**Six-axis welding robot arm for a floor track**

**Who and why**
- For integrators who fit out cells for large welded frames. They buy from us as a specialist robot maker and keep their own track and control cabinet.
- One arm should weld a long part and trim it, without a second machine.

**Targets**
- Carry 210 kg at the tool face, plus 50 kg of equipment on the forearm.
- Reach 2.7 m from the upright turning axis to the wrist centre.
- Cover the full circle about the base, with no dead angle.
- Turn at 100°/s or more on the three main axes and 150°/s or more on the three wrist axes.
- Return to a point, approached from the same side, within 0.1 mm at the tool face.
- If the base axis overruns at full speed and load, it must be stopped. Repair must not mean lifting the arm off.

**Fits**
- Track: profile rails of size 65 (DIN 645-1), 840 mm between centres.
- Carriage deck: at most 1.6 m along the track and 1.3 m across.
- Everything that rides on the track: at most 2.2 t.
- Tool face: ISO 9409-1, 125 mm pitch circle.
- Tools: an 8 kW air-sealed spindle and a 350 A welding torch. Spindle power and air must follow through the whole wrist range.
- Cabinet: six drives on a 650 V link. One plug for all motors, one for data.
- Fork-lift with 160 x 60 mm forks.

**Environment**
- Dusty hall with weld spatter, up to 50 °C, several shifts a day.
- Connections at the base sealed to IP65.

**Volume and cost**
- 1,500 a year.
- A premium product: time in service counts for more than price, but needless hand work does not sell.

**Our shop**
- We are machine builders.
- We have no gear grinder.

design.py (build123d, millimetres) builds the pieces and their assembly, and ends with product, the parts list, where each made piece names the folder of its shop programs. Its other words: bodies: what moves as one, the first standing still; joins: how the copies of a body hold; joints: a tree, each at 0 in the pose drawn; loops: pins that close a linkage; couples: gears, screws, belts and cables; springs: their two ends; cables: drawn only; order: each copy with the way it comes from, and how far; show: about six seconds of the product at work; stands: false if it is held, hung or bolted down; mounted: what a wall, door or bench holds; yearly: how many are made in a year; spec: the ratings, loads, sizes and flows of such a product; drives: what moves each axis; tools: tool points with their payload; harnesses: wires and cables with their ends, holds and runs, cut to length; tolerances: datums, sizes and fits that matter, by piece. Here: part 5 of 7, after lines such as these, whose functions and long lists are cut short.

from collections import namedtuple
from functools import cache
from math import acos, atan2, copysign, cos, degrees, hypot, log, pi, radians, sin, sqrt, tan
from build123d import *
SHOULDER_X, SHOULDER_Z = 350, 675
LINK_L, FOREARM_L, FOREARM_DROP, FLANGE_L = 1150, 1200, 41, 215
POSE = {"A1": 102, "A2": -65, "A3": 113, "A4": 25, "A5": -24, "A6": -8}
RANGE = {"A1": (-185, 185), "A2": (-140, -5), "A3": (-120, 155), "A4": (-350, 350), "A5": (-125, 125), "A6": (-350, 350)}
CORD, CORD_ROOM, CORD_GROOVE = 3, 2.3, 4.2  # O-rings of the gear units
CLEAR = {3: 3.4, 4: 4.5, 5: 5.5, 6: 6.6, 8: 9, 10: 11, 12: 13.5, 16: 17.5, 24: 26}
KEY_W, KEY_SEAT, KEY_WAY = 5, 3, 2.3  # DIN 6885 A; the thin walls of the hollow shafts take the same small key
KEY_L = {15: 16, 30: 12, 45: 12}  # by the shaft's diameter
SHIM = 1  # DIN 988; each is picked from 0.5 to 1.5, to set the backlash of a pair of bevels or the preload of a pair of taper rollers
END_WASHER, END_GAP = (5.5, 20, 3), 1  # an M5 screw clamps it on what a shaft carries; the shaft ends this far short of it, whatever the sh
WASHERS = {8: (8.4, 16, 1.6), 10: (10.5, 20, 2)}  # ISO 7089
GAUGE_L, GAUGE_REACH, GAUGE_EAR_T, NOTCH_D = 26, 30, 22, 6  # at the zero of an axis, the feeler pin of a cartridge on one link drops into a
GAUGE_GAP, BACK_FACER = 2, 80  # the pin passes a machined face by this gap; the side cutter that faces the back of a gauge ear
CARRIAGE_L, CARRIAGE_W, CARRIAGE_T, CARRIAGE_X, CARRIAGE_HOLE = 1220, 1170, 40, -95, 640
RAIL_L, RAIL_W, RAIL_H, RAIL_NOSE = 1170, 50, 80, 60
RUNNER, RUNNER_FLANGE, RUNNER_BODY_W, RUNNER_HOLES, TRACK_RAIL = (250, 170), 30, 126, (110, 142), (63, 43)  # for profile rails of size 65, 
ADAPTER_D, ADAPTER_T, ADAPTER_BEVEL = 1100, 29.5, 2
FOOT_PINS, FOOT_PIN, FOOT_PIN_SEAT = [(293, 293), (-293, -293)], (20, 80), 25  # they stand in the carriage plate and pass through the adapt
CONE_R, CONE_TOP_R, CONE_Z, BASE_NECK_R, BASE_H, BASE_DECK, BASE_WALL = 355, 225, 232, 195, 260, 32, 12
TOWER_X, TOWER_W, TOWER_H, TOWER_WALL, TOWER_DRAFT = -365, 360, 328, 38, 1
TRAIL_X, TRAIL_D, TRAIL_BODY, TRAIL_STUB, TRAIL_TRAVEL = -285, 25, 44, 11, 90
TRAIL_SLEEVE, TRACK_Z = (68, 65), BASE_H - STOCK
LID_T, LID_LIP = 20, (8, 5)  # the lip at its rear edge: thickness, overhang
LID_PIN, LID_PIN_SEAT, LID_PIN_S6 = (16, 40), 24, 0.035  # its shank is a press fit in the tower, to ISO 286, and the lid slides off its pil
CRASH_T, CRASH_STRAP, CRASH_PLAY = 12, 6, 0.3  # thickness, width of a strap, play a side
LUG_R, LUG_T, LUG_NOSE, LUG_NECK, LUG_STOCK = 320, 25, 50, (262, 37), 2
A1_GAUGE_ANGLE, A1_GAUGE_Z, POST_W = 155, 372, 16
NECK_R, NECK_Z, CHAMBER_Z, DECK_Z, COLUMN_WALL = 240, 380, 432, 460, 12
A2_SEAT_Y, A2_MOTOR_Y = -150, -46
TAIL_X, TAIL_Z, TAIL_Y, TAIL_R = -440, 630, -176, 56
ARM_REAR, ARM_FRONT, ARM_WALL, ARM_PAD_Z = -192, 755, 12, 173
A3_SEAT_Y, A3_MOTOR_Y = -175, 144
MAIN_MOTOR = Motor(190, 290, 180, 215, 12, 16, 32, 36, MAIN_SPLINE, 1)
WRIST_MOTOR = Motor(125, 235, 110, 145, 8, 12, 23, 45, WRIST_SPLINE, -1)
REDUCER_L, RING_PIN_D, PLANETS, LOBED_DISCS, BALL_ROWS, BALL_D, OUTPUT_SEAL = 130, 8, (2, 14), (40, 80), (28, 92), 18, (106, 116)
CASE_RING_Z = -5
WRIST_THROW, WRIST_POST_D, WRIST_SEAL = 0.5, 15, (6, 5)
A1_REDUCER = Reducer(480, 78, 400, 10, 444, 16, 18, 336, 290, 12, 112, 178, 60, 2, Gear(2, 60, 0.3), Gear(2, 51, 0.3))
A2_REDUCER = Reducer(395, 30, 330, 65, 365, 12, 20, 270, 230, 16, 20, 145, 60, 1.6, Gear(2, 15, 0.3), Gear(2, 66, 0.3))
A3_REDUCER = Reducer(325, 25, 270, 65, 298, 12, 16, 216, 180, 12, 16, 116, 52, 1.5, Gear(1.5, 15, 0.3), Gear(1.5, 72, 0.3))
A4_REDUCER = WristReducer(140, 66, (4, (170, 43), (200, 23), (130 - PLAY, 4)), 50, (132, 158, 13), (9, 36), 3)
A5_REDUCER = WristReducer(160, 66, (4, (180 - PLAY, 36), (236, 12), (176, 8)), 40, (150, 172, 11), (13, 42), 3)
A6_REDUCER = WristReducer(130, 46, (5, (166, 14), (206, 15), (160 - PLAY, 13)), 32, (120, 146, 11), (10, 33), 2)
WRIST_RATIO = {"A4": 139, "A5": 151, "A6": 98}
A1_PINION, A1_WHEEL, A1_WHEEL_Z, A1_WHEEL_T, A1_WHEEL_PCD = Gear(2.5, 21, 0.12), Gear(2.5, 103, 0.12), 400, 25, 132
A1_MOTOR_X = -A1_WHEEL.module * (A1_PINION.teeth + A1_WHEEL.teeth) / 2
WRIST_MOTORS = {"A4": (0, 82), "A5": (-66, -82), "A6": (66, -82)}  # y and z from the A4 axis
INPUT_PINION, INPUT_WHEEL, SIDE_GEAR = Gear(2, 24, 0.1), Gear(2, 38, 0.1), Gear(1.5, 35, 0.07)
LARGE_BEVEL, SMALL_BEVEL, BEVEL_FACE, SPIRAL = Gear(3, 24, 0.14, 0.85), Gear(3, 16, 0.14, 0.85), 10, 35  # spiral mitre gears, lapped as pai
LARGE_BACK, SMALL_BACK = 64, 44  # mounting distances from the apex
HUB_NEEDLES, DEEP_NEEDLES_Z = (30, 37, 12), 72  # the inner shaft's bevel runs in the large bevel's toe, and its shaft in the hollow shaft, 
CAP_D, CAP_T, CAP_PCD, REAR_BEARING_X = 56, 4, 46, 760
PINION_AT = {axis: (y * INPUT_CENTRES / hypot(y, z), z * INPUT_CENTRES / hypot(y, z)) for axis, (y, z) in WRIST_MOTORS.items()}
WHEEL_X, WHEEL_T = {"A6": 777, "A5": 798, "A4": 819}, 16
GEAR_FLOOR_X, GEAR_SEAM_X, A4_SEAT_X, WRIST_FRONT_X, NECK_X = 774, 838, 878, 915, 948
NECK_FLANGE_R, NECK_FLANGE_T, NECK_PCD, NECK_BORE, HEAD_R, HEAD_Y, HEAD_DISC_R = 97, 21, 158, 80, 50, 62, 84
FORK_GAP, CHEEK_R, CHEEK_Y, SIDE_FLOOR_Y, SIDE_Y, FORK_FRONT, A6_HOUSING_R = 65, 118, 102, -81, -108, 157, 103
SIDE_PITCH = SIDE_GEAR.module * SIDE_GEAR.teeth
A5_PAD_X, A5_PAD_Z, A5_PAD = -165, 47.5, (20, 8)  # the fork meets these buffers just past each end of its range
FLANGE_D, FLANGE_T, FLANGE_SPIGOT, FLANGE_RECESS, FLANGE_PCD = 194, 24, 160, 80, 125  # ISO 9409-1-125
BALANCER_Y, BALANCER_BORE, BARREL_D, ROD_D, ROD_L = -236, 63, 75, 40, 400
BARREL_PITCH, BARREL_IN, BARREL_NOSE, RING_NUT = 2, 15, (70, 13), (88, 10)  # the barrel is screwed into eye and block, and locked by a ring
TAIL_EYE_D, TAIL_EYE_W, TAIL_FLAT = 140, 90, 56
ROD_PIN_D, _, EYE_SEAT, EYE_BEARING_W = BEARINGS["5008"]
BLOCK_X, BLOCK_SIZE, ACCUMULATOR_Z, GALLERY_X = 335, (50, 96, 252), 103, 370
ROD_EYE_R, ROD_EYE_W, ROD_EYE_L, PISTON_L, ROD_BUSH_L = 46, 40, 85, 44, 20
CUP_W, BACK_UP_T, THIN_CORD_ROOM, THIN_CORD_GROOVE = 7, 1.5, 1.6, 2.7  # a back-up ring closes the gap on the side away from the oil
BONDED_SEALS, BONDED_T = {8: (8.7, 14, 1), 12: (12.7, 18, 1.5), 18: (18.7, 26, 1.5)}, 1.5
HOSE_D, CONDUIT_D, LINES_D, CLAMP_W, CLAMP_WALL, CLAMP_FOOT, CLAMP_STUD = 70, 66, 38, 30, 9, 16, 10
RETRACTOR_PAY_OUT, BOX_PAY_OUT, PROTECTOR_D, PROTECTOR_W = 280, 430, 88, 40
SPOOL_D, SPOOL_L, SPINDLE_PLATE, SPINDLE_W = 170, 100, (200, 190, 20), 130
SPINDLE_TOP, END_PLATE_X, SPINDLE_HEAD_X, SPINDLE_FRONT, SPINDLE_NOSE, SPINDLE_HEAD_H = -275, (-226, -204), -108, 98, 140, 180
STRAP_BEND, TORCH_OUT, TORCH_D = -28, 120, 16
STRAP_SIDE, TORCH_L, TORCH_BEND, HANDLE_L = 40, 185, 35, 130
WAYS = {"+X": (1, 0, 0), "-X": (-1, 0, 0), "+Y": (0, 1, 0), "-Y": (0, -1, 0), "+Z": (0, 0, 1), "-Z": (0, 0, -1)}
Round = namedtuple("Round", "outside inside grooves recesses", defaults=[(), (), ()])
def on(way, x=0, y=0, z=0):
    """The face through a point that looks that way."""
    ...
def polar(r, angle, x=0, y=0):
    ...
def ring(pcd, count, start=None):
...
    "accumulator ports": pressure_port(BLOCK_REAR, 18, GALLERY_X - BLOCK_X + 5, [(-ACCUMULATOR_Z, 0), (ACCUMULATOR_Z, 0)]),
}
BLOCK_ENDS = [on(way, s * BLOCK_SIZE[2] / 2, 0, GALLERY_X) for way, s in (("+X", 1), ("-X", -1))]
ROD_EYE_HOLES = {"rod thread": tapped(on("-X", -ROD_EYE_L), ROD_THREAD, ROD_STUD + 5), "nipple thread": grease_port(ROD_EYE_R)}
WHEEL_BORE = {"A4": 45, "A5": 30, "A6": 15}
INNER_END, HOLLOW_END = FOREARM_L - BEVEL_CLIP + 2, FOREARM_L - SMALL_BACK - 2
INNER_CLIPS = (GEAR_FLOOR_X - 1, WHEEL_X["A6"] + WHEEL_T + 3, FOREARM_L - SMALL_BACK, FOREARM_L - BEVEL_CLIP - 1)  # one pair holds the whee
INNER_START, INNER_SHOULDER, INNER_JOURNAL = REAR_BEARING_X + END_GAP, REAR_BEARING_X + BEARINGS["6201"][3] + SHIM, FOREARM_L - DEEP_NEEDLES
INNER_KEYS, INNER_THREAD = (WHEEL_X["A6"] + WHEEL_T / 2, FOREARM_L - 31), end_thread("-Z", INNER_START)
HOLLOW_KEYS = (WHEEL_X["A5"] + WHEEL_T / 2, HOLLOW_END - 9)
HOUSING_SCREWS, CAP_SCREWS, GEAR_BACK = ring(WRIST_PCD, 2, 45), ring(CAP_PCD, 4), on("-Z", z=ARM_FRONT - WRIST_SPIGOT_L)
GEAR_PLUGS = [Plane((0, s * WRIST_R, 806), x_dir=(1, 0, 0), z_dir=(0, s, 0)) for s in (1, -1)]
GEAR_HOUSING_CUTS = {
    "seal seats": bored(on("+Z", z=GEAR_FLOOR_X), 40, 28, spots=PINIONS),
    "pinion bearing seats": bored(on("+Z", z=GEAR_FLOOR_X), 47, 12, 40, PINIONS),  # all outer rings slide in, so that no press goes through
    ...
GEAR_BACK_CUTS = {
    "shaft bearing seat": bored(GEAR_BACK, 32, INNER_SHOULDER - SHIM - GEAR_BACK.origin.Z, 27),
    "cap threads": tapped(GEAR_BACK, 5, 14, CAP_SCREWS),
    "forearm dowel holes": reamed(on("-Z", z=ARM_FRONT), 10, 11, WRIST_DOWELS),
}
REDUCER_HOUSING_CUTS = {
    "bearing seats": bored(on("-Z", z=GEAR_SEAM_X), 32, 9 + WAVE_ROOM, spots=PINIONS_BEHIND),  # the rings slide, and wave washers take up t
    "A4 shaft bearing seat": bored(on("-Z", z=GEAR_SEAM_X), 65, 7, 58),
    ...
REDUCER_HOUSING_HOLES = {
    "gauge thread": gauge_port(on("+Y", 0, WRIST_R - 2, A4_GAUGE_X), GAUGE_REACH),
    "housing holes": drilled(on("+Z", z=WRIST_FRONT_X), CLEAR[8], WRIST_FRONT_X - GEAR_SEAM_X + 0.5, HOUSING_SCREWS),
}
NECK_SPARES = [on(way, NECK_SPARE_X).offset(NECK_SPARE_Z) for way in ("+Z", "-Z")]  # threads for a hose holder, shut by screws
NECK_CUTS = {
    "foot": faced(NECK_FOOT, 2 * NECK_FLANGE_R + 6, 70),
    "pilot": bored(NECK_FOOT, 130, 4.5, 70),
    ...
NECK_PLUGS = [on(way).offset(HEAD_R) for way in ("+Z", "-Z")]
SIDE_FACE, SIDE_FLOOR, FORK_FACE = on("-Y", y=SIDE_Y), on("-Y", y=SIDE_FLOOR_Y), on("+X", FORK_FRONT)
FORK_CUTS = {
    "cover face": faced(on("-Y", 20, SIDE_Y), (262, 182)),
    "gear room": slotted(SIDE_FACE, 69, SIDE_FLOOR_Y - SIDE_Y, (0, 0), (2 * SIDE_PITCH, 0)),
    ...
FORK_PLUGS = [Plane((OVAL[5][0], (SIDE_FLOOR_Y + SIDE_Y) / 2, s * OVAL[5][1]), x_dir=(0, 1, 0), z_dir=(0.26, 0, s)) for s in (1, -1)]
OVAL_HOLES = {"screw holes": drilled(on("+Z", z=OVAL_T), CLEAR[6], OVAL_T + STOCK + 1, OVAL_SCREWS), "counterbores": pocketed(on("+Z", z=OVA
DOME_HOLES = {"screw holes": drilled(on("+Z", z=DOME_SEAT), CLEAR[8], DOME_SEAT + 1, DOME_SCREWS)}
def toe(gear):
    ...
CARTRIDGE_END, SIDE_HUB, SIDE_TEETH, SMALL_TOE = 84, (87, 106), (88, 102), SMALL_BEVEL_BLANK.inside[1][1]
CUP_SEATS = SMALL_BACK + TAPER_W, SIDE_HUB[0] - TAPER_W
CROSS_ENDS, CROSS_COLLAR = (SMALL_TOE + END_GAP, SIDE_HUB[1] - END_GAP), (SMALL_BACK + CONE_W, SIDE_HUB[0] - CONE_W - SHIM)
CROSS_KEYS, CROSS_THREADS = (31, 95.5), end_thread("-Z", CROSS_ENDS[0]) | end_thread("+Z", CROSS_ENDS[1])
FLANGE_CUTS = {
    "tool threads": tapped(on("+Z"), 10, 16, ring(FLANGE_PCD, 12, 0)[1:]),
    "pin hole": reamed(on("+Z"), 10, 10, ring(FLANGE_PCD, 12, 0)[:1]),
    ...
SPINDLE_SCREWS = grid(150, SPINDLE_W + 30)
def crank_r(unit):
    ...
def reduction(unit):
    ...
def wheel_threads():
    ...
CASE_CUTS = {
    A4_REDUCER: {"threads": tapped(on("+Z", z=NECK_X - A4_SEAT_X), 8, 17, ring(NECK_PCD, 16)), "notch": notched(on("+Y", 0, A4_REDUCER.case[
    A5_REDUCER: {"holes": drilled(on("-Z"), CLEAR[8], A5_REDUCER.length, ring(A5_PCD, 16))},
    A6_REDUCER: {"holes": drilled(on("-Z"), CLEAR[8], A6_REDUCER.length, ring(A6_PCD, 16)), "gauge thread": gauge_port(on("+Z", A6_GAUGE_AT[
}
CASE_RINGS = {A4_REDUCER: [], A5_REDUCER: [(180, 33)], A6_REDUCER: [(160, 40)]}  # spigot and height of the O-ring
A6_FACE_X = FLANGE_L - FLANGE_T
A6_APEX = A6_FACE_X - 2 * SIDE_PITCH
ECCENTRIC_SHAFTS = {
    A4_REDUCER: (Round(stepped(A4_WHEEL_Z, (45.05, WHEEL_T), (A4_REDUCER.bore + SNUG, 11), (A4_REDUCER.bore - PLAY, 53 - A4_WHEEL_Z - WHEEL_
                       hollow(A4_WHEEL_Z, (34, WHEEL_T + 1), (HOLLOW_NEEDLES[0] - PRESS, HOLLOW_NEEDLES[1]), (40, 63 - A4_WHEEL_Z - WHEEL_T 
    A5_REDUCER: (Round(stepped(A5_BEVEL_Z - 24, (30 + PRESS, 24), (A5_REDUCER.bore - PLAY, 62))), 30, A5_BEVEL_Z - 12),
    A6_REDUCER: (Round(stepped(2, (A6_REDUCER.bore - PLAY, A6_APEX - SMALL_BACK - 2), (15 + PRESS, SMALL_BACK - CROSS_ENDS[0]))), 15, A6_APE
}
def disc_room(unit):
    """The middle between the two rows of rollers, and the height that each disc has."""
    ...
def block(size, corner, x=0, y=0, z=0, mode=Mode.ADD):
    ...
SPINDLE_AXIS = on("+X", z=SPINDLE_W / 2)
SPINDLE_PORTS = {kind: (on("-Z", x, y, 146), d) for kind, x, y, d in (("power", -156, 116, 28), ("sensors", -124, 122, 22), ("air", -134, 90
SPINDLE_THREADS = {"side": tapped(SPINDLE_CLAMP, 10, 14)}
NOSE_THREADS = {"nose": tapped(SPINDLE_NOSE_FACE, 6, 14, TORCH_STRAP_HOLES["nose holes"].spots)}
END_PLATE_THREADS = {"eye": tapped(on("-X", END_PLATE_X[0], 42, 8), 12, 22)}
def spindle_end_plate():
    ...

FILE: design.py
def spindle():
    """Its foot stands on z = 0, its nose points along +x."""
    with BuildPart() as unit:
        with BuildSketch(Plane.XZ) as cowl:  # over the fan
            Polygon((SPINDLE_TOP, 38), (END_PLATE_X[0], 38), (END_PLATE_X[0], SPINDLE_HEAD_H + 4), (END_PLATE_X[0] - 14, SPINDLE_HEAD_H + 4), (SPINDLE_TOP, SPINDLE_HEAD_H - 26), align=None)
            fillet(cowl.vertices().group_by(Axis.X)[0], 8)
        extrude(amount=SPINDLE_W / 2 + 2, both=True)
        with BuildSketch(on("+X", SPINDLE_TOP, 0, 96)):
            with GridLocations(0, 14, 1, 7):
                SlotOverall(100, 6)
        extrude(amount=3, mode=Mode.SUBTRACT)
        with BuildSketch(Plane.XZ) as head:  # release cylinder and terminals
            Polygon((END_PLATE_X[0], 0), (SPINDLE_HEAD_X, 0), (SPINDLE_HEAD_X, SPINDLE_HEAD_H), (SPINDLE_HEAD_X - 66, SPINDLE_HEAD_H), (END_PLATE_X[0], SPINDLE_HEAD_H - 22), align=None)
            fillet(head.vertices().group_by(Axis.Y)[-1], 10)
        extrude(amount=SPINDLE_W / 2, both=True)
        block((44, 90, -58), 6, END_PLATE_X[1] + 24)  # the release valve and its coil
        block((34, 40, -52), 4, END_PLATE_X[1] + 62, z=-22)
        with BuildSketch(SPINDLE_AXIS.offset(SPINDLE_HEAD_X)) as section:
            Rectangle(SPINDLE_W, SPINDLE_W)
            chamfer(section.vertices(), 14)
            with PolarLocations(SPINDLE_W / 2, 3, 0, 270):
                with GridLocations(0, 22, 1, 3):
                    Rectangle(6, 6, mode=Mode.SUBTRACT)
        extrude(amount=SPINDLE_FRONT - SPINDLE_HEAD_X)
        block((180, SPINDLE_W + 54, 14), 6)
        disc(CLEAR[10], 0, 14, spots=SPINDLE_SCREWS, mode=Mode.SUBTRACT)
        with Locations(SPINDLE_AXIS.location):  # the shaft, with tool holder and collet nut
            add(round_piece(Round(stepped(SPINDLE_FRONT - 5, (44, SPINDLE_NOSE - SPINDLE_FRONT + 23), (63, 12), (38, 14), (50, 24), edge=2))))
        disc(16, SPINDLE_NOSE + 40, SPINDLE_NOSE + 70, face=SPINDLE_AXIS, mode=Mode.SUBTRACT)
        add(spindle_end_plate(), mode=Mode.SUBTRACT)
        machine(SPINDLE_THREADS | END_PLATE_THREADS)
    return unit.part


def spindle_nose():
    with BuildPart() as nose:
        with Locations(SPINDLE_AXIS.location):
            add(round_piece(Round(stepped(SPINDLE_FRONT, (104, SPINDLE_NOSE - SPINDLE_FRONT - 18), (116, 18), edge=2), hollow(SPINDLE_FRONT, (45, SPINDLE_NOSE - SPINDLE_FRONT)))))
        machine(NOSE_THREADS)
    return nose.part


def spindle_sockets():
    """Three elbows on one flange, which look toward the hose clamp."""
    with BuildPart() as sockets:
        with BuildSketch(on("+Y", -142, SPINDLE_W / 2, 158)):
            RectangleRounded(64, 40, 8)
        extrude(amount=4)
        for face, d in SPINDLE_PORTS.values():
            knee = face.offset(-d / 2 - 3).origin
            disc(d, 0, knee.Z - face.origin.Z, face=on("+Z", *face.origin))
            disc(d + 2, SPINDLE_W / 2, knee.Y + d / 2 + 1, face=on("+Y", knee.X, 0, knee.Z))
    return sockets.part


def eye_bolt():
    with BuildPart() as bolt:
        disc(12, -20, 0)
        disc(30, 0, 8)
        with Locations(on("+X", z=28).location):
            Torus(21, 6)
    return bolt.part


def protector_ring():
    """Its halves are screwed shut, and their ribs lie in the hose's corrugations; it is drawn as one plain ring"""
    with BuildPart() as protector:
        disc(PROTECTOR_D, -PROTECTOR_W / 2, PROTECTOR_W / 2)
        fillet(protector.edges().filter_by(GeomType.CIRCLE), 6)
        disc(CONDUIT_D, -PROTECTOR_W / 2, PROTECTOR_W / 2, mode=Mode.SUBTRACT)
    return protector.part


TORCH_HANDLE = Plane((0, 0, -40), x_dir=(0, 1, 0), z_dir=(sin(radians(TORCH_BEND)), 0, -cos(radians(TORCH_BEND))))


def torch_neck():
    """The neck passes z = 0, the wire leaves along +z."""
    with BuildPart() as gun:
        with BuildLine():
            FilletPolyline((0, 0, TORCH_L - 70), TORCH_HANDLE.origin, TORCH_HANDLE.offset(36).origin, radius=45)
        with BuildSketch(Plane.XY.offset(TORCH_L - 70)):
            Circle(TORCH_D / 2)
        sweep()
    return gun.part


def torch_handle():
    return round_piece(Round(stepped(36, (28, 16), (40, HANDLE_L - 76), (30, 24), edge=3)))


def gas_nozzle():
    return round_piece(Round(((10, TORCH_L - 82), (12, TORCH_L - 78), (12, TORCH_L - 26), (9, TORCH_L)), ((TORCH_D / 2, TORCH_L - 82), (TORCH_D / 2, TORCH_L - 70), (1, TORCH_L - 70), (1, TORCH_L - 2), (3, TORCH_L - 2), (4, TORCH_L - 30), (7.5, TORCH_L - 30), (7.5, TORCH_L))))


CARRIAGE = Pos(0, 0, RAIL_H) * Rot(0, 0, 90)
BASE = CARRIAGE * Pos(0, 0, CARRIAGE_T + ADAPTER_T)
COLUMN = BASE * Rot(0, 0, POSE["A1"])
LINK = COLUMN * Pos(SHOULDER_X, 0, SHOULDER_Z) * Rot(0, POSE["A2"] + 90, 0)
ARM = LINK * Pos(0, 0, LINK_L) * Rot(0, POSE["A3"] - 90, 0)
SHAFTS = ARM * on("+X", z=-FOREARM_DROP).location
ROLL = ARM * Pos(FOREARM_L, 0, -FOREARM_DROP) * Rot(POSE["A4"], 0, 0)
TILT = ROLL * Rot(0, POSE["A5"], 0)
FLANGE = TILT * Pos(FLANGE_L, 0, 0) * Rot(POSE["A6"], 0, 0) * Rot(0, 90, 0)

# Screws are torqued and, like the threads of piston and rod eye, set with thread locker; those of the gear units are of class 12.9. On the light alloy of the wrist,
# cast in temper T6, they are of class 10.9 on hardened washers: M8 at 22 kN and M10 at 40 kN, 160 and 185 MPa under the washer. Joint faces of the wrist that have
# no O-ring, screws that pass into a gear room or the connector box, and the oil plugs get liquid sealant; the cable tube and the bearing cartridges go in with retaining compound.
# All gears run in oil. Shaft seals part the wrist into three rooms, each with two plugs: input gears and A4; the neck's bevels and A5; side gears and A6.
PLACES, BODIES, JOINS, JOINTS, COUPLES, MOTORS = {}, {"base": []}, [], [], [], {}


def point(place, x=0, y=0, z=0):
    return [round(v, 3) for v in (place * Pos(x, y, z)).position]


def heading(place, way="+Z"):
    return [round(v, 6) for v in ((place * Pos(*WAYS.get(way, way))).position - place.position).normalized()]


def at(frame, face, z=0, turned=0):
    return frame * face.location * Pos(0, 0, z) * Rot(0, 0, turned)


def spots(frame, cut, z=0):
    return [at(frame, cut.face, z) * Pos(*spot) for spot in cut.spots]


def copy(body, piece, place):
    PLACES.setdefault(piece, []).append(place)
    BODIES.setdefault(body, []).append(f"{piece}-{len(PLACES[piece])}")
    return BODIES[body][-1]


def clocked(bench, body, piece, centre, places, pin="Diamond pin"):
    """Diamond pins, each relieved toward the spigot or round pin that locates the joint, so that they take torque only"""
    for place in places:
        toward = (place.inverse() * centre).position
        bench.put(body, pin, place * Rot(0, 0, degrees(atan2(toward.Y, toward.X))), press=piece)


def pinned(bench, body, piece, places, pins=("Dowel pin", "Diamond pin")):
    bench.put(body, pins[0], places[0], press=piece)
    clocked(bench, body, piece, places[0], places[1:], pins[1])


def hinge(body, parent, place, name=None, way="+Z"):
    JOINTS.append({"name": name or body, "type": "hinge", "on": parent, "moves": body, "at": point(place), "axis": heading(place, way)})
    if name:
        JOINTS[-1]["range"] = [end - POSE[name] for end in RANGE[name]]


def couple(follows, drive, ratio, *between, **more):
    COUPLES.append({"follows": follows, "drive": drive, "ratio": ratio, "between": list(between), **more})


def meshed(phase, gear, mate, toward=0):
    """The turn at which a gear that lies toward this angle meshes."""
    return toward + 180 + 180 / mate.teeth - (phase - toward) * gear.teeth / mate.teeth


class Bench:
    """The steps that build one sub-assembly. A piece comes from one of its own axes."""

    def __init__(self, name):
        self.name, self.steps = name, []

    def step(self, names, place, way="+Z", travel=60):
        self.steps.append({"put": list(names), "from": heading(place, way), "travel": travel} if self.steps else {"put": list(names)})
        return names

    def put(self, body, piece, *places, way="+Z", travel=60, batch=99, **joins):
        names = [copy(body, piece, place) for place in places]
        for k in range(0, len(names), batch):
            self.step(names[k:k + batch], places[k], way, travel)
        JOINS.extend([name, other, how] for name in names for how, other in joins.items())
        return names[0]

    def through(self, body, piece, places, lift, opening, **joins):
        """Puts copies one by one into a box, by way of the middle of its opening."""
        for place in places:
            corners = [Vector(point(spot, z=z)) for spot, z in ((place, 0), (place, lift), (opening, -85), (opening, 100))]
            self.steps.append({"put": [copy(body, piece, place)], "path": [list(b - a) for a, b in zip(corners, corners[1:])]})
            JOINS.extend([*self.steps[-1]["put"], other, how] for how, other in joins.items())

    def screws(self, body, d, length, places, batch=99):
        self.put(body, f"Screw M{d}x{length}", *places, travel=length + 2, batch=batch)

    def bearing(self, size, place, shaft, seat, way="+Z", travel=60):
        """Shaft and seat are each a body and the copy, if any, on which the ring is pressed."""
        rings = [copy(body, f"Bearing {size} {side} ring", place) for side, (body, _) in (("inner", shaft), ("outer", seat))]
        JOINS.extend([ring_copy, other, "press"] for ring_copy, (_, other) in zip(rings, (shaft, seat)) if other)
        self.step(rings, place, way, travel)

    def key(self, body, shaft, place, d, z):
        self.put(body, f"Key {KEY_L[d]}", at(place, on("+X", d / 2 - KEY_SEAT, 0, z), turned=90), travel=8, press=shaft)

    def washered(self, body, d, length, places, batch=99):
        """Screws whose heads would sink into light alloy."""
        self.put(body, f"Hardened washer {d}", *places, travel=8, batch=batch)
        self.screws(body, d, length, [place * Pos(0, 0, WASHERS[d][2]) for place in places], batch)

    def end_screw(self, body, place):
        self.put(body, "End washer", place, travel=20)
        self.screws(body, 5, 12, [place * Pos(0, 0, END_WASHER[2])])

    def take(self, other, place, way="+Z", travel=150):
        first = not self.steps
        self.steps += [{"group": other.name, "steps": other.steps}, {"put": ["@" + other.name]} | ({} if first else {"from": heading(place, way), "travel": travel})]

    def roll_in(self, other, place, gear, hand):
        """Takes a unit whose spiral bevel turns as it comes into mesh."""
        self.take(other, place)
        lead = hand * pi * gear.module * gear.teeth * (1 + toe(gear)) * sqrt(0.5) / tan(radians(SPIRAL))
        self.steps[-1] = {"put": ["@" + other.name], "path": [[travel * v for v in heading(place)] for travel in (10, 140)], "lead": round(lead), "at": point(place)}


MOTOR_PARTS = ("housing", "stator", "brake", "resolver", "bearing", "rotor")
REDUCER_PARTS = ("case", "carrier", "bearing", "seal", "disc", "crankshaft", "input gear")
WRIST_REDUCER_PARTS = ("case", "carrier", "bearing", "seal", "disc", "eccentric shaft")


def servomotor(axis, body, place, rotor_body, rotor_place):
    size, motor = ("Wrist", WRIST_MOTOR) if axis in WRIST_MOTORS else ("Main", MAIN_MOTOR)
    names = [copy(body, f"{size} motor {part}", place) for part in MOTOR_PARTS[:4]]
    names += [copy(body, f"{size} motor bearing", place * Pos(0, 0, z)) for z in (92 - motor.length, -28)]
    names.append(copy(rotor_body, f"{size} motor rotor", rotor_place))
    MOTORS[axis] = (motor, place, names[0], names[-1])
    return names


def motor_screws(bench, axis, body):
    motor, place = MOTORS[axis][:2]
    bench.screws(body, motor.screw, 35 if motor is MAIN_MOTOR else 30, [at(place, on("-Z", x, y, -motor.flange)) for x, y in ring(motor.pcd, 4)])


def main_reducer(axis, unit, place, outer, inner, sense, angle):
    """The case is on the outer body, the carrier on the inner; sense is the carrier's turn for a turn of the axis."""
    piece, back = f"{axis} reducer ", place * Pos(0, 0, -unit.back)
    carrier, orbit, journals = place * Rot(0, 0, sense * angle), -unit.pins * sense * angle, ring(2 * crank_r(unit), 3, 0)
    names = [copy(outer, piece + "case", place), copy(inner, piece + "carrier", carrier), copy(outer, piece + "seal", at(back, on("-Z", z=OUTPUT_SEAL[1])))]
    names += [copy(outer, piece + "bearing", back * Pos(0, 0, row)) for row in BALL_ROWS]
    cranks = [copy(f"{axis} crank {k}", piece + "crankshaft", carrier * Pos(*spot) * Rot(0, 0, orbit)) for k, spot in enumerate(journals, 1)]
    for k, spot in enumerate(journals, 1):
        hinge(f"{axis} crank {k}", inner, carrier * Pos(*spot, LOBED_DISCS[1] - unit.back))
    for k, (side, z) in enumerate(((0, LOBED_DISCS[0]), (180, sum(LOBED_DISCS) / 2)), 1):
        seat = carrier * Pos(*polar(unit.throw, orbit + side), z + 0.5 - unit.back)
        names.append(copy(f"{axis} disc {k}", piece + "disc", seat * Rot(0, 0, side)))
        hinge(f"{axis} disc {k}", f"{axis} crank 1", seat * Pos(*journals[0]))
        JOINTS[-1]["range"] = sorted(sense * unit.pins * (end - POSE[axis]) for end in RANGE[axis])
        couple(f"{axis} disc {k}", axis, sense * unit.pins, names[-1], names[0 if sense > 0 else 1], unit=True)
    for k, crank in enumerate(cranks, 1):
        couple(f"{axis} crank {k}", f"{axis} disc 2", -1, crank, names[-1], unit=True)
    sun = meshed(0, unit.planet, unit.sun, 180) + reduction(unit) * sense * angle
    gear = copy(f"{axis} input", piece + "input gear", place * Rot(0, 0, sun))
    hinge(f"{axis} input", outer, back)
    couple(f"{axis} input", f"{axis} crank 1", -reduction(unit) / unit.pins, gear, cranks[0], unit=True)
    return names + cranks, gear, sun


def wrist_reducer(axis, unit, place, shaft_place, outer, inner, ratio):
    """The ratio is the eccentric shaft's turn about its own z for a turn of the axis."""
    piece, turning_case = f"{axis} reducer ", unit is not A6_REDUCER
    names = [copy(outer, piece + "case", place[0]), copy(inner, piece + "carrier", place[1]), copy(f"{axis} input", piece + "eccentric shaft", shaft_place)]
    names += [copy(outer, piece + "bearing", place[0] * Pos(0, 0, z)) for z in unit.rows]
    names.append(copy(outer, piece + "seal", place[0] * Pos(0, 0, unit.case[0])))
    middle, height = disc_room(unit)
    hinge(f"{axis} input", inner if turning_case else outer, shaft_place)
    orbit = -ratio if turning_case else -ratio - 1
    for k, side in enumerate((1, -1), 1):
        seat = Location((shaft_place * Pos(side * WRIST_THROW, 0, middle + (k - 2) * height + 0.5)).position, place[1].orientation)
        names.append(copy(f"{axis} disc {k}", piece + "disc", seat))
        hinge(f"{axis} disc {k}", f"{axis} input", seat)
        couple(f"{axis} disc {k}", axis, orbit, names[-1], names[0 if turning_case else 1], unit=True)
    couple(f"{axis} input", f"{axis} disc 2", ratio / orbit, names[2], names[-1], unit=True)
    return names


# ---------------------------------------------------------------- carriage
ROBOT, carriage = Bench("robot"), Bench("carriage")
carriage.put("base", "Carriage plate", CARRIAGE)
rails = [at(CARRIAGE, on("-Y", CARRIAGE_X, y + RAIL_W / 2, -RAIL_H)) for y in (RAIL_Y, -RAIL_Y)]
carriage.put("base", "Carriage rail", *rails, way="-Y")
carriage.screws("base", 16, 80, [place for rail in rails for place in spots(rail, RAIL_HOLES["counterbores"], -20)])
carriage.put("base", "Runner block", *(at(CARRIAGE, on("-Z", *spot)) for spot in RUNNERS))
carriage.screws("base", 12, 50, spots(CARRIAGE, CARRIAGE_HOLES["runner threads"], RUNNER_FLANGE))
ROBOT.take(carriage, CARRIAGE)
ROBOT.put("base", "Foot pin", *spots(CARRIAGE, CARRIAGE_HOLES["pin holes"], -FOOT_PIN_SEAT), press="Carriage plate-1")
ROBOT.put("base", "Adapter plate", BASE * Pos(0, 0, -ADAPTER_T))

# ---------------------------------------------------------------- A1
A1_SEAT = at(COLUMN, on("-Z", z=NECK_Z))
gear_unit, column, base = Bench("A1 gear unit"), Bench("base and column"), Bench("base")
parts, centre, phase = main_reducer("A1", A1_REDUCER, A1_SEAT, "column", "base", 1, POSE["A1"])
gear_unit.step([*parts, centre], A1_SEAT)
gear_unit.put("column", "A1 case O-ring", A1_SEAT * Pos(0, 0, CASE_RING_Z), way="-Z")
seat = at(A1_SEAT * Rot(0, 0, phase), wheel_threads()["threads"].face)
wheel = gear_unit.put("A1 input", "A1 wheel", seat)
gear_unit.screws("A1 input", 8, 25, spots(seat, A1_WHEEL_HOLES["counterbores"], -9))

column.put("column", "Column", COLUMN)
column.put("column", "Tube seal", at(COLUMN, on("-Z", z=DECK_Z - 1)), way="-Z", press="Column-1")
column.take(gear_unit, A1_SEAT)
column.put("column", "Stop lug", COLUMN * Pos(0, 0, NECK_Z - A1_REDUCER.flange_t - LUG_T), way="-Z")
bolts = [A1_SEAT * Pos(*spot, A1_REDUCER.flange_t) for spot in ring(A1_REDUCER.pcd, A1_REDUCER.count)]
column.screws("column", 16, 100, bolts[2:-2])
column.screws("column", 16, 130, [bolts[k] * Pos(0, 0, LUG_T) for k in (0, 1, -2, -1)])
base.put("base", "Base", BASE)
base.put("base", "Cable tube", BASE * Pos(0, 0, BASE_H - BASE_DECK), way="-Z", travel=250, press="Base-1")
for way, (_, z) in (("-Z", CABLE_TUBE.outside[0]), ("+Z", CABLE_TUBE.outside[-1])):
    base.put("base", "Tube liner", at(BASE, on(way, z=BASE_H - BASE_DECK + z)), press="Cable tube-1")
base.put("base", "Deck O-ring", BASE * Pos(0, 0, BASE_H - CORD_ROOM / 2), travel=230)
base.put("base", "Crash link", at(BASE, BASE_LINK_SEAT, -CRASH_T))
base.screws("base", 6, 20, spots(BASE, BASE_HOLES["link threads"], CRASH_T))
stop = base.put("trailing stop", "Trailing stop", BASE * Pos(TRAIL_X, 0, TRACK_Z))
base.put("trailing stop", "Stop sleeve", BASE * Pos(TRAIL_X, 0, TRACK_Z + 3), travel=100, press=stop)
base.put("base", "Oil plug", *spots(BASE, BASE_HOLES["drain hole"], -0.5))
column.take(base, A1_SEAT, travel=260)
column.screws("base", 16, 60, [at(BASE, on("-Z", x, y, BASE_H - BASE_DECK)) for x, y in BASE_CUTS["carrier holes"].spots])
ROBOT.take(column, BASE)
ROBOT.put("base", "Anchor washer", *spots(BASE, BASE_CUTS["anchor seats"], -2), batch=1)
ROBOT.put("base", "Anchor bolt", *spots(BASE, BASE_CUTS["anchor seats"], 2), travel=102, batch=1)
ROBOT.put("base", "Lid pin", *spots(BASE, BASE_HOLES["lid pin holes"], -LID_PIN_SEAT), travel=LID_PIN_SEAT + 3, press="Base-1")
bench, LID = Bench("tower lid"), BASE * Pos(0, 0, TOWER_H)
POST = LID * Rot(0, 0, A1_GAUGE_ANGLE) * Pos(NECK_R + GAUGE_GAP + GAUGE_REACH - POST_W / 2, 0, LID_T)
bench.put("base", "Gauge post", POST, weld=bench.put("base", "Tower lid", LID))
bench.put("base", "Crash link", LID * Pos(TRAIL_X, 0), way="-Z")
bench.screws("base", 6, 20, spots(LID, LID_HOLES["link threads"], CRASH_T))
ROBOT.take(bench, BASE, travel=18)
ROBOT.screws("base", 10, 40, spots(BASE, BASE_CUTS["lid threads"], LID_T))
ROBOT.put("column", "Oil plug", *spots(COLUMN, COLUMN_TOOLING["oil holes"]))
hinge("column", "base", COLUMN, "A1")
JOINTS.append({"name": "trailing stop", "type": "slide", "on": "base", "moves": "trailing stop", "at": point(BASE, TRAIL_X, 0, TRACK_Z), "axis": heading(BASE, "+Y"), "range": [-TRAIL_TRAVEL, TRAIL_TRAVEL]})

drive = Bench("A1 drive")
seat = at(COLUMN, on("-Z", A1_MOTOR_X, 0, DECK_Z))
shaft = seat * Rot(0, 0, meshed(phase, A1_WHEEL, A1_PINION, 180))
drive.step(servomotor("A1", "column", seat * Rot(0, 0, 90), "A1 rotor", shaft), seat)
pinion = drive.put("A1 rotor", "A1 pinion", shaft * Pos(0, 0, 5))
drive.put("A1 rotor", "Pinion washer", shaft * Pos(0, 0, MAIN_MOTOR.shaft + 1))
drive.screws("A1 rotor", 10, 25, [shaft * Pos(0, 0, MAIN_MOTOR.shaft + 7)])
ROBOT.put("column", "Motor O-ring", seat * Pos(0, 0, 4 + CORD_ROOM / 2), way="-Z")
ROBOT.take(drive, COLUMN, travel=330)
motor_screws(ROBOT, "A1", "column")
hinge("A1 rotor", "column", shaft)
couple("A1 rotor", "A1 input", -A1_WHEEL.teeth / A1_PINION.teeth, pinion, wheel)

# ---------------------------------------------------------------- A2 and the counterbalancer
A2_SEAT = at(COLUMN, shoulder("-Y", A2_SEAT_Y))
parts, sun_gear, phase = main_reducer("A2", A2_REDUCER, A2_SEAT, "column", "link arm", -1, POSE["A2"] + 90)
gear_unit = Bench("A2 gear unit")
gear_unit.step([*parts, sun_gear], A2_SEAT)
gear_unit.put("column", "A2 case O-ring", A2_SEAT * Pos(0, 0, CASE_RING_Z), way="-Z", travel=80)
ROBOT.take(gear_unit, A2_SEAT)
ROBOT.screws("column", 12, 50, spots(COLUMN, COLUMN_CUTS["A2 reducer threads"], A2_REDUCER.flange_t))
seat = at(COLUMN, shoulder("-Y", A2_MOTOR_Y))
ROBOT.put("column", "Motor O-ring", seat * Pos(0, 0, 4 + CORD_ROOM / 2), way="-Z")
ROBOT.step(servomotor("A2", "column", seat * Rot(0, 0, 180), "A2 input", seat * Rot(0, 0, phase)), seat, "-Z", 350)
motor_screws(ROBOT, "A2", "column")
ROBOT.put("column", "Oil plug", *spots(COLUMN, COLUMN_HOLES["A2 oil holes"]))
for face in A2_BUFFERS:
    ROBOT.put("column", "Stop buffer", at(COLUMN, face), travel=25)

TAIL, ROD_END = Vector(point(COLUMN, TAIL_X, BALANCER_Y, TAIL_Z)), Vector(point(LINK, ROD_PIN_AT[0], BALANCER_Y, ROD_PIN_AT[1]))
CYLINDER = Plane(TAIL, x_dir=Vector(heading(COLUMN, "+Y")).cross(ROD_END - TAIL), z_dir=ROD_END - TAIL).location
EYE = Plane((0, 0, 0), x_dir=(0, 0, 1), z_dir=(0, 1, 0)).location
ROD = CYLINDER * Pos(0, 0, (ROD_END - TAIL).length - ROD_EYE_L - ROD_L)
balancer, plunger, gland = Bench("counterbalancer"), Bench("piston and rod"), Bench("gland")
balancer.put("cylinder", "Barrel", CYLINDER)
for way, z in (("-Z", TAIL_FLAT), ("+Z", BLOCK_X - RING_NUT[1])):
    balancer.put("cylinder", "Ring nut", CYLINDER * Pos(0, 0, z), way=way)
balancer.put("cylinder", "Barrel O-ring", CYLINDER * Pos(0, 0, sum(BARREL.grooves[0][1:]) / 2))
balancer.put("cylinder", "Cross block", CYLINDER)
eye = balancer.put("cylinder", "Tail eye", CYLINDER * EYE, way="-X")
balancer.bearing("5008", CYLINDER * EYE * Pos(0, 0, -EYE_BEARING_W / 2), ("column", None), ("cylinder", eye), "-Z", 70)
balancer.put("cylinder", "Grease nipple", *spots(CYLINDER * EYE, TAIL_EYE_CUTS["nipple thread"]), travel=10)
balancer.put("cylinder", "Breather", at(CYLINDER * EYE, BREATHER))
plunger.put("piston", "Piston rod", ROD)
plunger.put("piston", "Rod O-ring", ROD * Pos(0, 0, PISTON_ROD.grooves[0][2] - THIN_CORD_GROOVE / 2), way="-Z")
plunger.put("piston", "Rod back-up ring", ROD * Pos(0, 0, PISTON_ROD.grooves[0][1]), way="-Z")
plunger.put("piston", "Piston", ROD * Pos(0, 0, -PISTON_L), way="-Z")

plunger.put("piston", "Piston seal", ROD * Pos(0, 0, PISTON.grooves[0][1] + BACK_UP_T - PISTON_L), way="-Z")
plunger.put("piston", "Piston back-up ring", ROD * Pos(0, 0, PISTON.grooves[0][1] - PISTON_L), way="-Z")
plunger.put("piston", "Guide ring", *(ROD * Pos(0, 0, start - PISTON_L) for _, start, _ in PISTON.grooves[1:]), way="-Z")
balancer.take(plunger, CYLINDER, travel=330)
seat = CYLINDER * Pos(0, 0, BLOCK_FRONT)
gland.put("cylinder", "Gland", seat)
gland.put("cylinder", "Rod seal", at(seat, on("-Z", z=GLAND.recesses[0][2])))
gland.put("cylinder", "Rod bush", seat * Pos(0, 0, GLAND.inside[0][1]), way="-Z", press="Gland-1")
gland.put("cylinder", "Rod wiper", seat * Pos(0, 0, GLAND.inside[-1][1] - 7), press="Gland-1")
gland.put("cylinder", "Gland O-ring", seat * Pos(0, 0, sum(GLAND.grooves[0][1:]) / 2), way="-Z")
balancer.take(gland, CYLINDER, travel=ROD_L + 40)
balancer.screws("cylinder", 8, 30, spots(seat, GLAND_HOLES["screw holes"]))
seat = ROD * Pos(0, 0, ROD_L + ROD_EYE_L) * EYE
eye = balancer.put("piston", "Rod eye", seat, way="+X")
balancer.bearing("5008", seat * Pos(0, 0, ROD_EYE_W / 2 - EYE_BEARING_W), ("link arm", None), ("piston", eye))
balancer.put("link arm", "Eye washer", at(LINK, ROD_PIN_FACE), way="-Z")
balancer.put("piston", "Grease nipple", *spots(seat, ROD_EYE_HOLES["nipple thread"]), travel=10)
balancer.put("cylinder", "Bonded seal 18", *spots(CYLINDER, BLOCK_CUTS["accumulator ports"]))
balancer.put("cylinder", "Accumulator", *spots(CYLINDER, BLOCK_CUTS["accumulator ports"], BONDED_T), travel=25)
for piece, face in zip(("Screw plug", "Burst disc", "Pressure gauge", "Filling valve"), (*BLOCK_ENDS[::-1], GAUGE_FACE, FILL_FACE)):
    balancer.put("cylinder", "Bonded seal 12", at(CYLINDER, face))
    balancer.put("cylinder", piece, at(CYLINDER, face, BONDED_T))

ROBOT.put("link arm", "Link arm", LINK, way="-Y", travel=150)
ROBOT.screws("link arm", 16, 90, spots(LINK, LINK_CUTS["shoulder bolt seats"], -3))
hinge("link arm", "column", LINK, "A2", "+Y")

seat = at(COLUMN, COLUMN_CUTS["tail pin seat"].face)
ROBOT.put("column", "Tail pin", seat, press="Column-1")
ROBOT.screws("column", 8, 25, spots(seat, TAIL_PIN_HOLES["counterbores"], -8.5))
ROBOT.take(balancer, seat)
ROBOT.steps[-1]["turn"] = {"at": list(TAIL), "axis": heading(seat), "angle": 30}  # it goes onto its pin raised, and is swung down behind the ear
ROBOT.put("column", "Circlip 40", seat * Pos(0, 0, TAIL_CLIP_Z), travel=10)
ROBOT.put("link arm", "Rod pin", at(LINK, ROD_PIN_FACE), way="-Z", travel=230, press="Link arm-1")
ROBOT.put("link arm", "Circlip 40", at(LINK, ROD_PIN_FACE, ROD_CLIP_Z), travel=8)
ROBOT.put("link arm", "Pin cap", at(LINK, PIN_WAY), press="Link arm-1")
hinge("cylinder", "column", CYLINDER * EYE)
JOINTS.append({"name": "piston", "type": "slide", "on": "cylinder", "moves": "piston", "at": point(CYLINDER, z=BLOCK_FRONT), "axis": heading(CYLINDER)})

# ---------------------------------------------------------------- A3
A3_SEAT = at(ARM, on("-Y", y=A3_SEAT_Y))
forearm = Bench("forearm")
forearm.put("forearm", "Forearm", ARM)
forearm.put("forearm", "A3 input seal", at(ARM, FOREARM_CUTS["shaft way"].face), press="Forearm-1")
parts, sun_gear, phase = main_reducer("A3", A3_REDUCER, A3_SEAT, "forearm", "link arm", 1, POSE["A3"] - 90)
gear_unit = Bench("A3 gear unit")
gear_unit.step(parts, A3_SEAT)
gear_unit.put("forearm", "A3 case O-ring", A3_SEAT * Pos(0, 0, CASE_RING_Z), way="-Z", travel=80)
forearm.take(gear_unit, A3_SEAT, travel=120)
forearm.screws("forearm", 12, 50, spots(ARM, FOREARM_CUTS["A3 reducer threads"], A3_REDUCER.flange_t))
forearm.step([sun_gear], A3_SEAT, "-Z", 300)
seat = at(ARM, on("-Y", y=A3_MOTOR_Y))
forearm.step(servomotor("A3", "forearm", seat * Rot(0, 0, 90), "A3 input", seat * Rot(0, 0, phase)), seat, "-Z")
motor_screws(forearm, "A3", "forearm")
forearm.put("forearm", "Oil plug", *(at(ARM, face, -0.5) for face in A3_PLUGS), batch=1)
for face in A3_BUFFERS:
    forearm.put("forearm", "Stop buffer", at(ARM, face), travel=25)
ROBOT.take(forearm, ARM, "+Y")
ROBOT.screws("link arm", 16, 65, spots(LINK, LINK_CUTS["elbow bolt seats"], -3))
hinge("forearm", "link arm", ARM, "A3", "+Y")

# ---------------------------------------------------------------- wrist: shafts and neck
TURNED = SHAFTS * Rot(0, 0, POSE["A4"])
BACKWARD = at(ROLL, on("-X"))
wrist, shafts = Bench("wrist"), Bench("nested shafts")
outer = shafts.put("A5 shaft", "Hollow shaft", TURNED)
shafts.key("A5 shaft", outer, TURNED, 30, HOLLOW_KEYS[1])
shafts.put("A5 shaft", "Needle bearing", BACKWARD * Pos(0, 0, DEEP_NEEDLES_Z), way="-Z", press=outer)
inner = shafts.put("A6 shaft", "Inner shaft", TURNED, way="-Z", travel=420)
shafts.put("A6 shaft", "Circlip 15", TURNED * Pos(0, 0, INNER_CLIPS[2]), travel=30)
shafts.key("A6 shaft", inner, TURNED, 15, INNER_KEYS[1])
for way, coming in (("+Z", "-Z"), ("-Z", "+Z")):  # back to back, one for each oil room
    shafts.put("A5 shaft", "Inner shaft seal", at(TURNED, on(way, z=WHEEL_X["A5"] + 3)), way=coming, press=outer)
bench = Bench("large bevel")
A5_BEVEL = bench.put("A5 shaft", "Large bevel", BACKWARD, press=outer)
bench.put("A5 shaft", "Hub bearing", BACKWARD * Pos(0, 0, SMALL_BACK - SHIM - HUB_NEEDLES[2]), way="-Z", press=A5_BEVEL)
bench.put("A5 shaft", "Shim 50", BACKWARD * Pos(0, 0, LARGE_BACK - 16 - SHIM))
bench.bearing("6010", BACKWARD * Pos(0, 0, LARGE_BACK - 16), ("A5 shaft", A5_BEVEL), ("wrist neck", None))
shafts.take(bench, TURNED)
A6_BEVEL = shafts.put("A6 shaft", "Small bevel", BACKWARD, way="-Z", press=inner)
shafts.put("A6 shaft", "Circlip 15", TURNED * Pos(0, 0, INNER_CLIPS[3]), travel=5)
neck = wrist.put("wrist neck", "Wrist neck", ROLL)
wrist.put("wrist neck", "A5 buffer", *(at(ROLL, on(way, A5_PAD_X), A5_PAD_Z) for way in ("+Z", "-Z")), batch=1, glue=neck)
wrist.take(shafts, BACKWARD, travel=260)
bench = Bench("bearing sleeve")
sleeve = bench.put("wrist neck", "Bearing sleeve", TURNED, glue=neck)  # sealed with retaining compound
bench.put("wrist neck", "Sleeve seal", TURNED * Pos(0, 0, FOREARM_L - LARGE_BACK - 10), press=sleeve)
wrist.take(bench, BACKWARD, travel=380)

a4_unit, seat = Bench("A4 gear unit"), Pos(0, 0, A4_SEAT_X)
housing = a4_unit.put("forearm", "Reducer housing", SHAFTS)
clocked(a4_unit, "forearm", housing, SHAFTS, spots(SHAFTS, REDUCER_HOUSING_CUTS["carrier pin holes"], -10))
parts = a4_unit.step(wrist_reducer("A4", A4_REDUCER, (TURNED * seat, SHAFTS * seat), TURNED * seat, "wrist neck", "forearm", WRIST_RATIO["A4"]), SHAFTS, travel=110)
a4_unit.washered("forearm", 10, 45, spots(SHAFTS, REDUCER_HOUSING_CUTS["counterbores"], -REDUCER_HOUSING_CUTS["counterbores"].depth))
a4_unit.bearing("61810", SHAFTS * Pos(0, 0, GEAR_SEAM_X), ("A4 input", parts[2]), ("forearm", None), "-Z")
a4_unit.put("A4 input", "Hollow shaft bearing", TURNED * Pos(0, 0, WHEEL_X["A4"] + WHEEL_T + 1), travel=130, press=parts[2])
a4_unit.put("wrist neck", "Hollow shaft seal", at(TURNED, on("-Z", z=NECK_X + 4)), way="-Z", press=parts[0])
pinned(a4_unit, "forearm", housing, spots(SHAFTS, REDUCER_HOUSING_CUTS["dowel holes"], -12), ("Housing pin", "Housing diamond pin"))
wrist.take(a4_unit, BACKWARD, travel=200)
wrist.screws("wrist neck", 8, 35, spots(TURNED * seat, CASE_CUTS[A4_REDUCER]["threads"], NECK_FLANGE_T), 4)
hinge("wrist neck", "forearm", ROLL, "A4", "+X")

# The trains of A5 and A6 pass through the axes before them: the A5 motor also turns with A4, and the A6 motor with A4 and A5.
# The controller adds these shares; each couple lists only the share of its own axis
PINION_PLACES, PINION_TURN, wheels = {}, {}, {}
for axis, body, shaft in (("A4", "A4 input", parts[2]), ("A5", "A5 shaft", outer), ("A6", "A6 shaft", inner)):
    if shaft == inner:
        wrist.put(body, "Circlip 15", TURNED * Pos(0, 0, INNER_CLIPS[1]), way="-Z", travel=40)
    wrist.key(body, shaft, TURNED, WHEEL_BORE[axis], WHEEL_X[axis] + WHEEL_T / 2)
    wheels[axis] = body, wrist.put(body, f"{axis} wheel", TURNED * Pos(0, 0, WHEEL_X[axis]), way="-Z", travel=80, press=shaft)
wrist.put("A6 shaft", "Circlip 15", TURNED * Pos(0, 0, INNER_CLIPS[0]), way="-Z", travel=15)
for axis, (body, wheel) in wheels.items():
    PINION_TURN[axis] = Rot(0, 0, meshed(POSE["A4"], INPUT_WHEEL, INPUT_PINION, degrees(atan2(*PINION_AT[axis][::-1]))))
    PINION_PLACES[axis] = place = SHAFTS * Pos(*PINION_AT[axis]) * PINION_TURN[axis]
    bench = Bench(f"{axis} pinion")
    pinion = bench.put(bench.name, f"{axis} pinion shaft", place)
    bench.bearing("6002", place * Pos(0, 0, GEAR_SEAM_X), (bench.name, pinion), ("forearm", None))
    bench.bearing("6005", place * Pos(0, 0, GEAR_FLOOR_X - 12), (bench.name, pinion), ("forearm", None), "-Z", 70)
    wrist.put("forearm", "Wave washer", place * Pos(0, 0, GEAR_SEAM_X + 9), way="-Z", travel=80)
    wrist.take(bench, BACKWARD)
    hinge(bench.name, "forearm", place * Pos(0, 0, GEAR_FLOOR_X))
    couple(bench.name, body, -INPUT_WHEEL.teeth / INPUT_PINION.teeth, pinion, wheel)
rear = Bench("gear housing")
housing = rear.put("forearm", "Gear housing", SHAFTS)
rear.put("forearm", "Oil plug", *(at(SHAFTS, face, -0.5) for face in GEAR_PLUGS), batch=1)
rear.put("forearm", "Rim O-ring", SHAFTS * Pos(0, 0, GEAR_SEAM_X - GEAR_HOUSING_CUTS["O-ring seat"].depth / 2))
wrist.take(rear, BACKWARD)
wrist.washered("forearm", 8, 100, spots(SHAFTS, REDUCER_HOUSING_HOLES["housing holes"]))
wrist.put("forearm", "Pinion seal", *(place * Pos(0, 0, ARM_FRONT - 5) for place in PINION_PLACES.values()), way="-Z", press=housing)
# With the gearbox closed, the inner shaft is held at its bevel's mounting distance, and its shim is picked to suit.
wrist.put("A6 shaft", "Shim 12", TURNED * Pos(0, 0, INNER_SHOULDER - SHIM), way="-Z")
wrist.bearing("6201", SHAFTS * Pos(0, 0, REAR_BEARING_X), ("A6 shaft", None), ("forearm", None), "-Z")
wrist.end_screw("A6 shaft", at(TURNED, on("-Z", z=REAR_BEARING_X)))
wrist.put("forearm", "Bearing cap", at(SHAFTS, GEAR_BACK))
wrist.screws("forearm", 5, 16, spots(SHAFTS, GEAR_BACK_CUTS["cap threads"], CAP_T))
# The long screws are only put in here; they are driven once the wrist is on the forearm
wrist.washered("forearm", 8, 180, spots(ARM, FOREARM_CUTS["wrist threads"], WRIST_FRONT_X - ARM_FRONT), 4)

# ---------------------------------------------------------------- wrist: fork, A5 and A6
wrist.put("wrist neck", "Oil plug", *(at(ROLL, face, -0.5) for face in NECK_PLUGS), batch=1)
wrist.screws("wrist neck", 5, 6, [at(ROLL, face, -4) for face in NECK_SPARES], batch=1)
fork = wrist.put("wrist fork", "Wrist fork", TILT, way="+X", travel=220)
wrist.put("wrist fork", "Trunnion seal", at(TILT, on("-Y", y=-FORK_GAP)), press=fork)
wrist.put("wrist fork", "Oil plug", *(at(TILT, face, -0.5) for face in FORK_PLUGS), batch=1)
a5_unit, seat = Bench("A5 gear unit"), on("+Y", y=HEAD_Y)
place = at(ROLL, on("+Y"), turned=meshed(0, LARGE_BEVEL, LARGE_BEVEL))
parts = a5_unit.step(wrist_reducer("A5", A5_REDUCER, (at(TILT, seat), at(ROLL, seat)), place * Pos(0, 0, HEAD_Y), "wrist fork", "wrist neck", WRIST_RATIO["A5"]), place)
a5_unit.put("wrist fork", "A5 case O-ring", at(TILT, seat, CASE_RINGS[A5_REDUCER][0][1]), way="-Z")
a5_unit.put("A5 input", "Shim 30", place * Pos(0, 0, LARGE_BACK - SHIM), way="-Z")
a5_unit.key("A5 input", parts[2], place * Pos(0, 0, HEAD_Y), *ECCENTRIC_SHAFTS[A5_REDUCER][1:])
hinge("A5 shaft", "wrist neck", TURNED * Pos(0, 0, HOLLOW_END))
couple("A5 shaft", "A5 input", 1, A5_BEVEL, a5_unit.put("A5 input", "A5 bevel", place, way="-Z", press=parts[2]))
wrist.roll_in(a5_unit, place, LARGE_BEVEL, -1)
wrist.screws("wrist neck", 10, 80, spots(ROLL, NECK_CUTS["carrier threads"], A5_REDUCER.length))
bolts = spots(TILT, FORK_CUTS["A5 reducer threads"], 12)
wrist.screws("wrist fork", 8, 30, [bolt for k, bolt in enumerate(bolts) if k % 4 != 1])
seat = at(TILT, on("+Y", y=CHEEK_Y + 12))
wrist.put("wrist fork", "Dome cover", seat)
wrist.screws("wrist fork", 8, 40, spots(seat, DOME_HOLES["screw holes"]))
hinge("wrist fork", "wrist neck", TILT, "A5", "+Y")

SIDE_TURN = 180 / SMALL_BEVEL.teeth + POSE["A5"]
a6_unit, seat = Bench("A6 gear unit"), at(TILT, on("-X", A6_FACE_X))
place = at(TILT, on("+X", 2 * SIDE_PITCH), turned=meshed(SIDE_TURN, SMALL_BEVEL, SMALL_BEVEL))
shaft = at(place, on("-Z", z=A6_APEX))
parts = a6_unit.step(wrist_reducer("A6", A6_REDUCER, (seat, at(FLANGE, on("-Z", z=-FLANGE_T))), shaft, "wrist fork", "flange", WRIST_RATIO["A6"]), seat)
a6_unit.put("wrist fork", "A6 case O-ring", seat * Pos(0, 0, CASE_RINGS[A6_REDUCER][0][1]))
a6_unit.put("wrist fork", "Gauge cartridge", *spots(seat, CASE_CUTS[A6_REDUCER]["gauge thread"]))
a6_unit.put("A6 input", "Shim 15", place * Pos(0, 0, SMALL_BACK - SHIM), way="-Z")
a6_unit.key("A6 input", parts[2], shaft, *ECCENTRIC_SHAFTS[A6_REDUCER][1:])
last_bevel = a6_unit.put("A6 input", "Small bevel", place, way="-Z", press=parts[2])
a6_unit.end_screw("A6 input", at(place, on("-Z", z=SMALL_TOE)))
wrist.take(a6_unit, place)
wrist.screws("wrist fork", 8, 25, spots(TILT, FORK_CUTS["A6 reducer threads"], 15))

bevels, gears = [], []
for k, (body, casting) in enumerate((("wrist neck", neck), ("wrist fork", fork))):
    bench, place = Bench(f"cross shaft {k + 1}"), at(TILT, on("-Y", 2 * k * SIDE_PITCH), turned=SIDE_TURN)
    cartridge, shaft = bench.put(body, "Bearing cartridge", place, press=casting), f"Cross shaft-{k + 1}"
    if body == "wrist neck":
        bench.bearing("61812", place * Pos(0, 0, -SIDE_FLOOR_Y - 10), (body, cartridge), ("wrist fork", None), "-Z")
        bench.put(body, "Cross shaft seal", place * Pos(0, 0, CUP_SEATS[0] + 3), press=cartridge)
    seats = place * Pos(0, 0, SMALL_BACK), at(place, on("-Z", z=SIDE_HUB[0]))
    bench.put(body, "Bearing 30302 cup", *seats, way="-Z", batch=1, press=cartridge)
    bench.put(bench.name, "Cross shaft", place, travel=80)
    bench.put(bench.name, "Shim 15", place * Pos(0, 0, CROSS_COLLAR[1]))
    bench.put(bench.name, "Bearing 30302 cone", *seats, way="-Z", batch=1, press=shaft)
    bench.put(bench.name, "Shim 15", place * Pos(0, 0, SMALL_BACK - SHIM), way="-Z")
    for z in CROSS_KEYS:
        bench.key(bench.name, shaft, place, 15, z)
    bevels.append(bench.put(bench.name, "Cross bevel", place, way="-Z", press=shaft))
    gears.append(bench.put(bench.name, "Side gear", place, press=shaft))
    for way, z in (("-Z", SMALL_TOE), ("+Z", SIDE_HUB[1])):
        bench.end_screw(bench.name, at(place, on(way, z=z)))
    wrist.roll_in(bench, place, SMALL_BEVEL, -1)
    hinge(bench.name, body, place * Pos(0, 0, SMALL_BACK))
place = at(TILT, on("-Y", SIDE_PITCH), turned=meshed(SIDE_TURN, SIDE_GEAR, SIDE_GEAR))
wrist.put("wrist fork", "Idler pin", place, press=fork)
bench = Bench("idler")
idler = bench.put("idler", "Idler", place)
bench.put("idler", "Needle bearing", place * Pos(0, 0, SIDE_TEETH[0] + 1), press=idler)
wrist.take(bench, place)
wrist.put("wrist fork", "Circlip 15", place * Pos(0, 0, SIDE_TEETH[0] + 13.2), travel=8)
hinge("idler", "wrist fork", place * Pos(0, 0, SIDE_TEETH[0]))
seat = at(TILT, SIDE_FACE)
wrist.put("wrist fork", "Oval cover", seat)
wrist.screws("wrist fork", 6, 20, spots(seat, OVAL_HOLES["counterbores"], -5))
couple("cross shaft 2", "A6 input", 1, bevels[1], last_bevel)
couple("idler", "cross shaft 2", -1, idler, gears[1])
couple("cross shaft 1", "idler", -1, gears[0], idler)
hinge("A6 shaft", "forearm", TURNED * Pos(0, 0, GEAR_FLOOR_X))
couple("A6 shaft", "cross shaft 1", 1, A6_BEVEL, bevels[0])

bench = Bench("tool flange")
flange = bench.put("flange", "Tool flange", FLANGE)
pinned(bench, "flange", flange, spots(FLANGE, FLANGE_CUTS["dowel holes"], -10))
wrist.take(bench, FLANGE)
wrist.screws("flange", 10, 30, spots(FLANGE, FLANGE_CUTS["counterbores"], -11))
hinge("flange", "wrist fork", FLANGE, "A6")
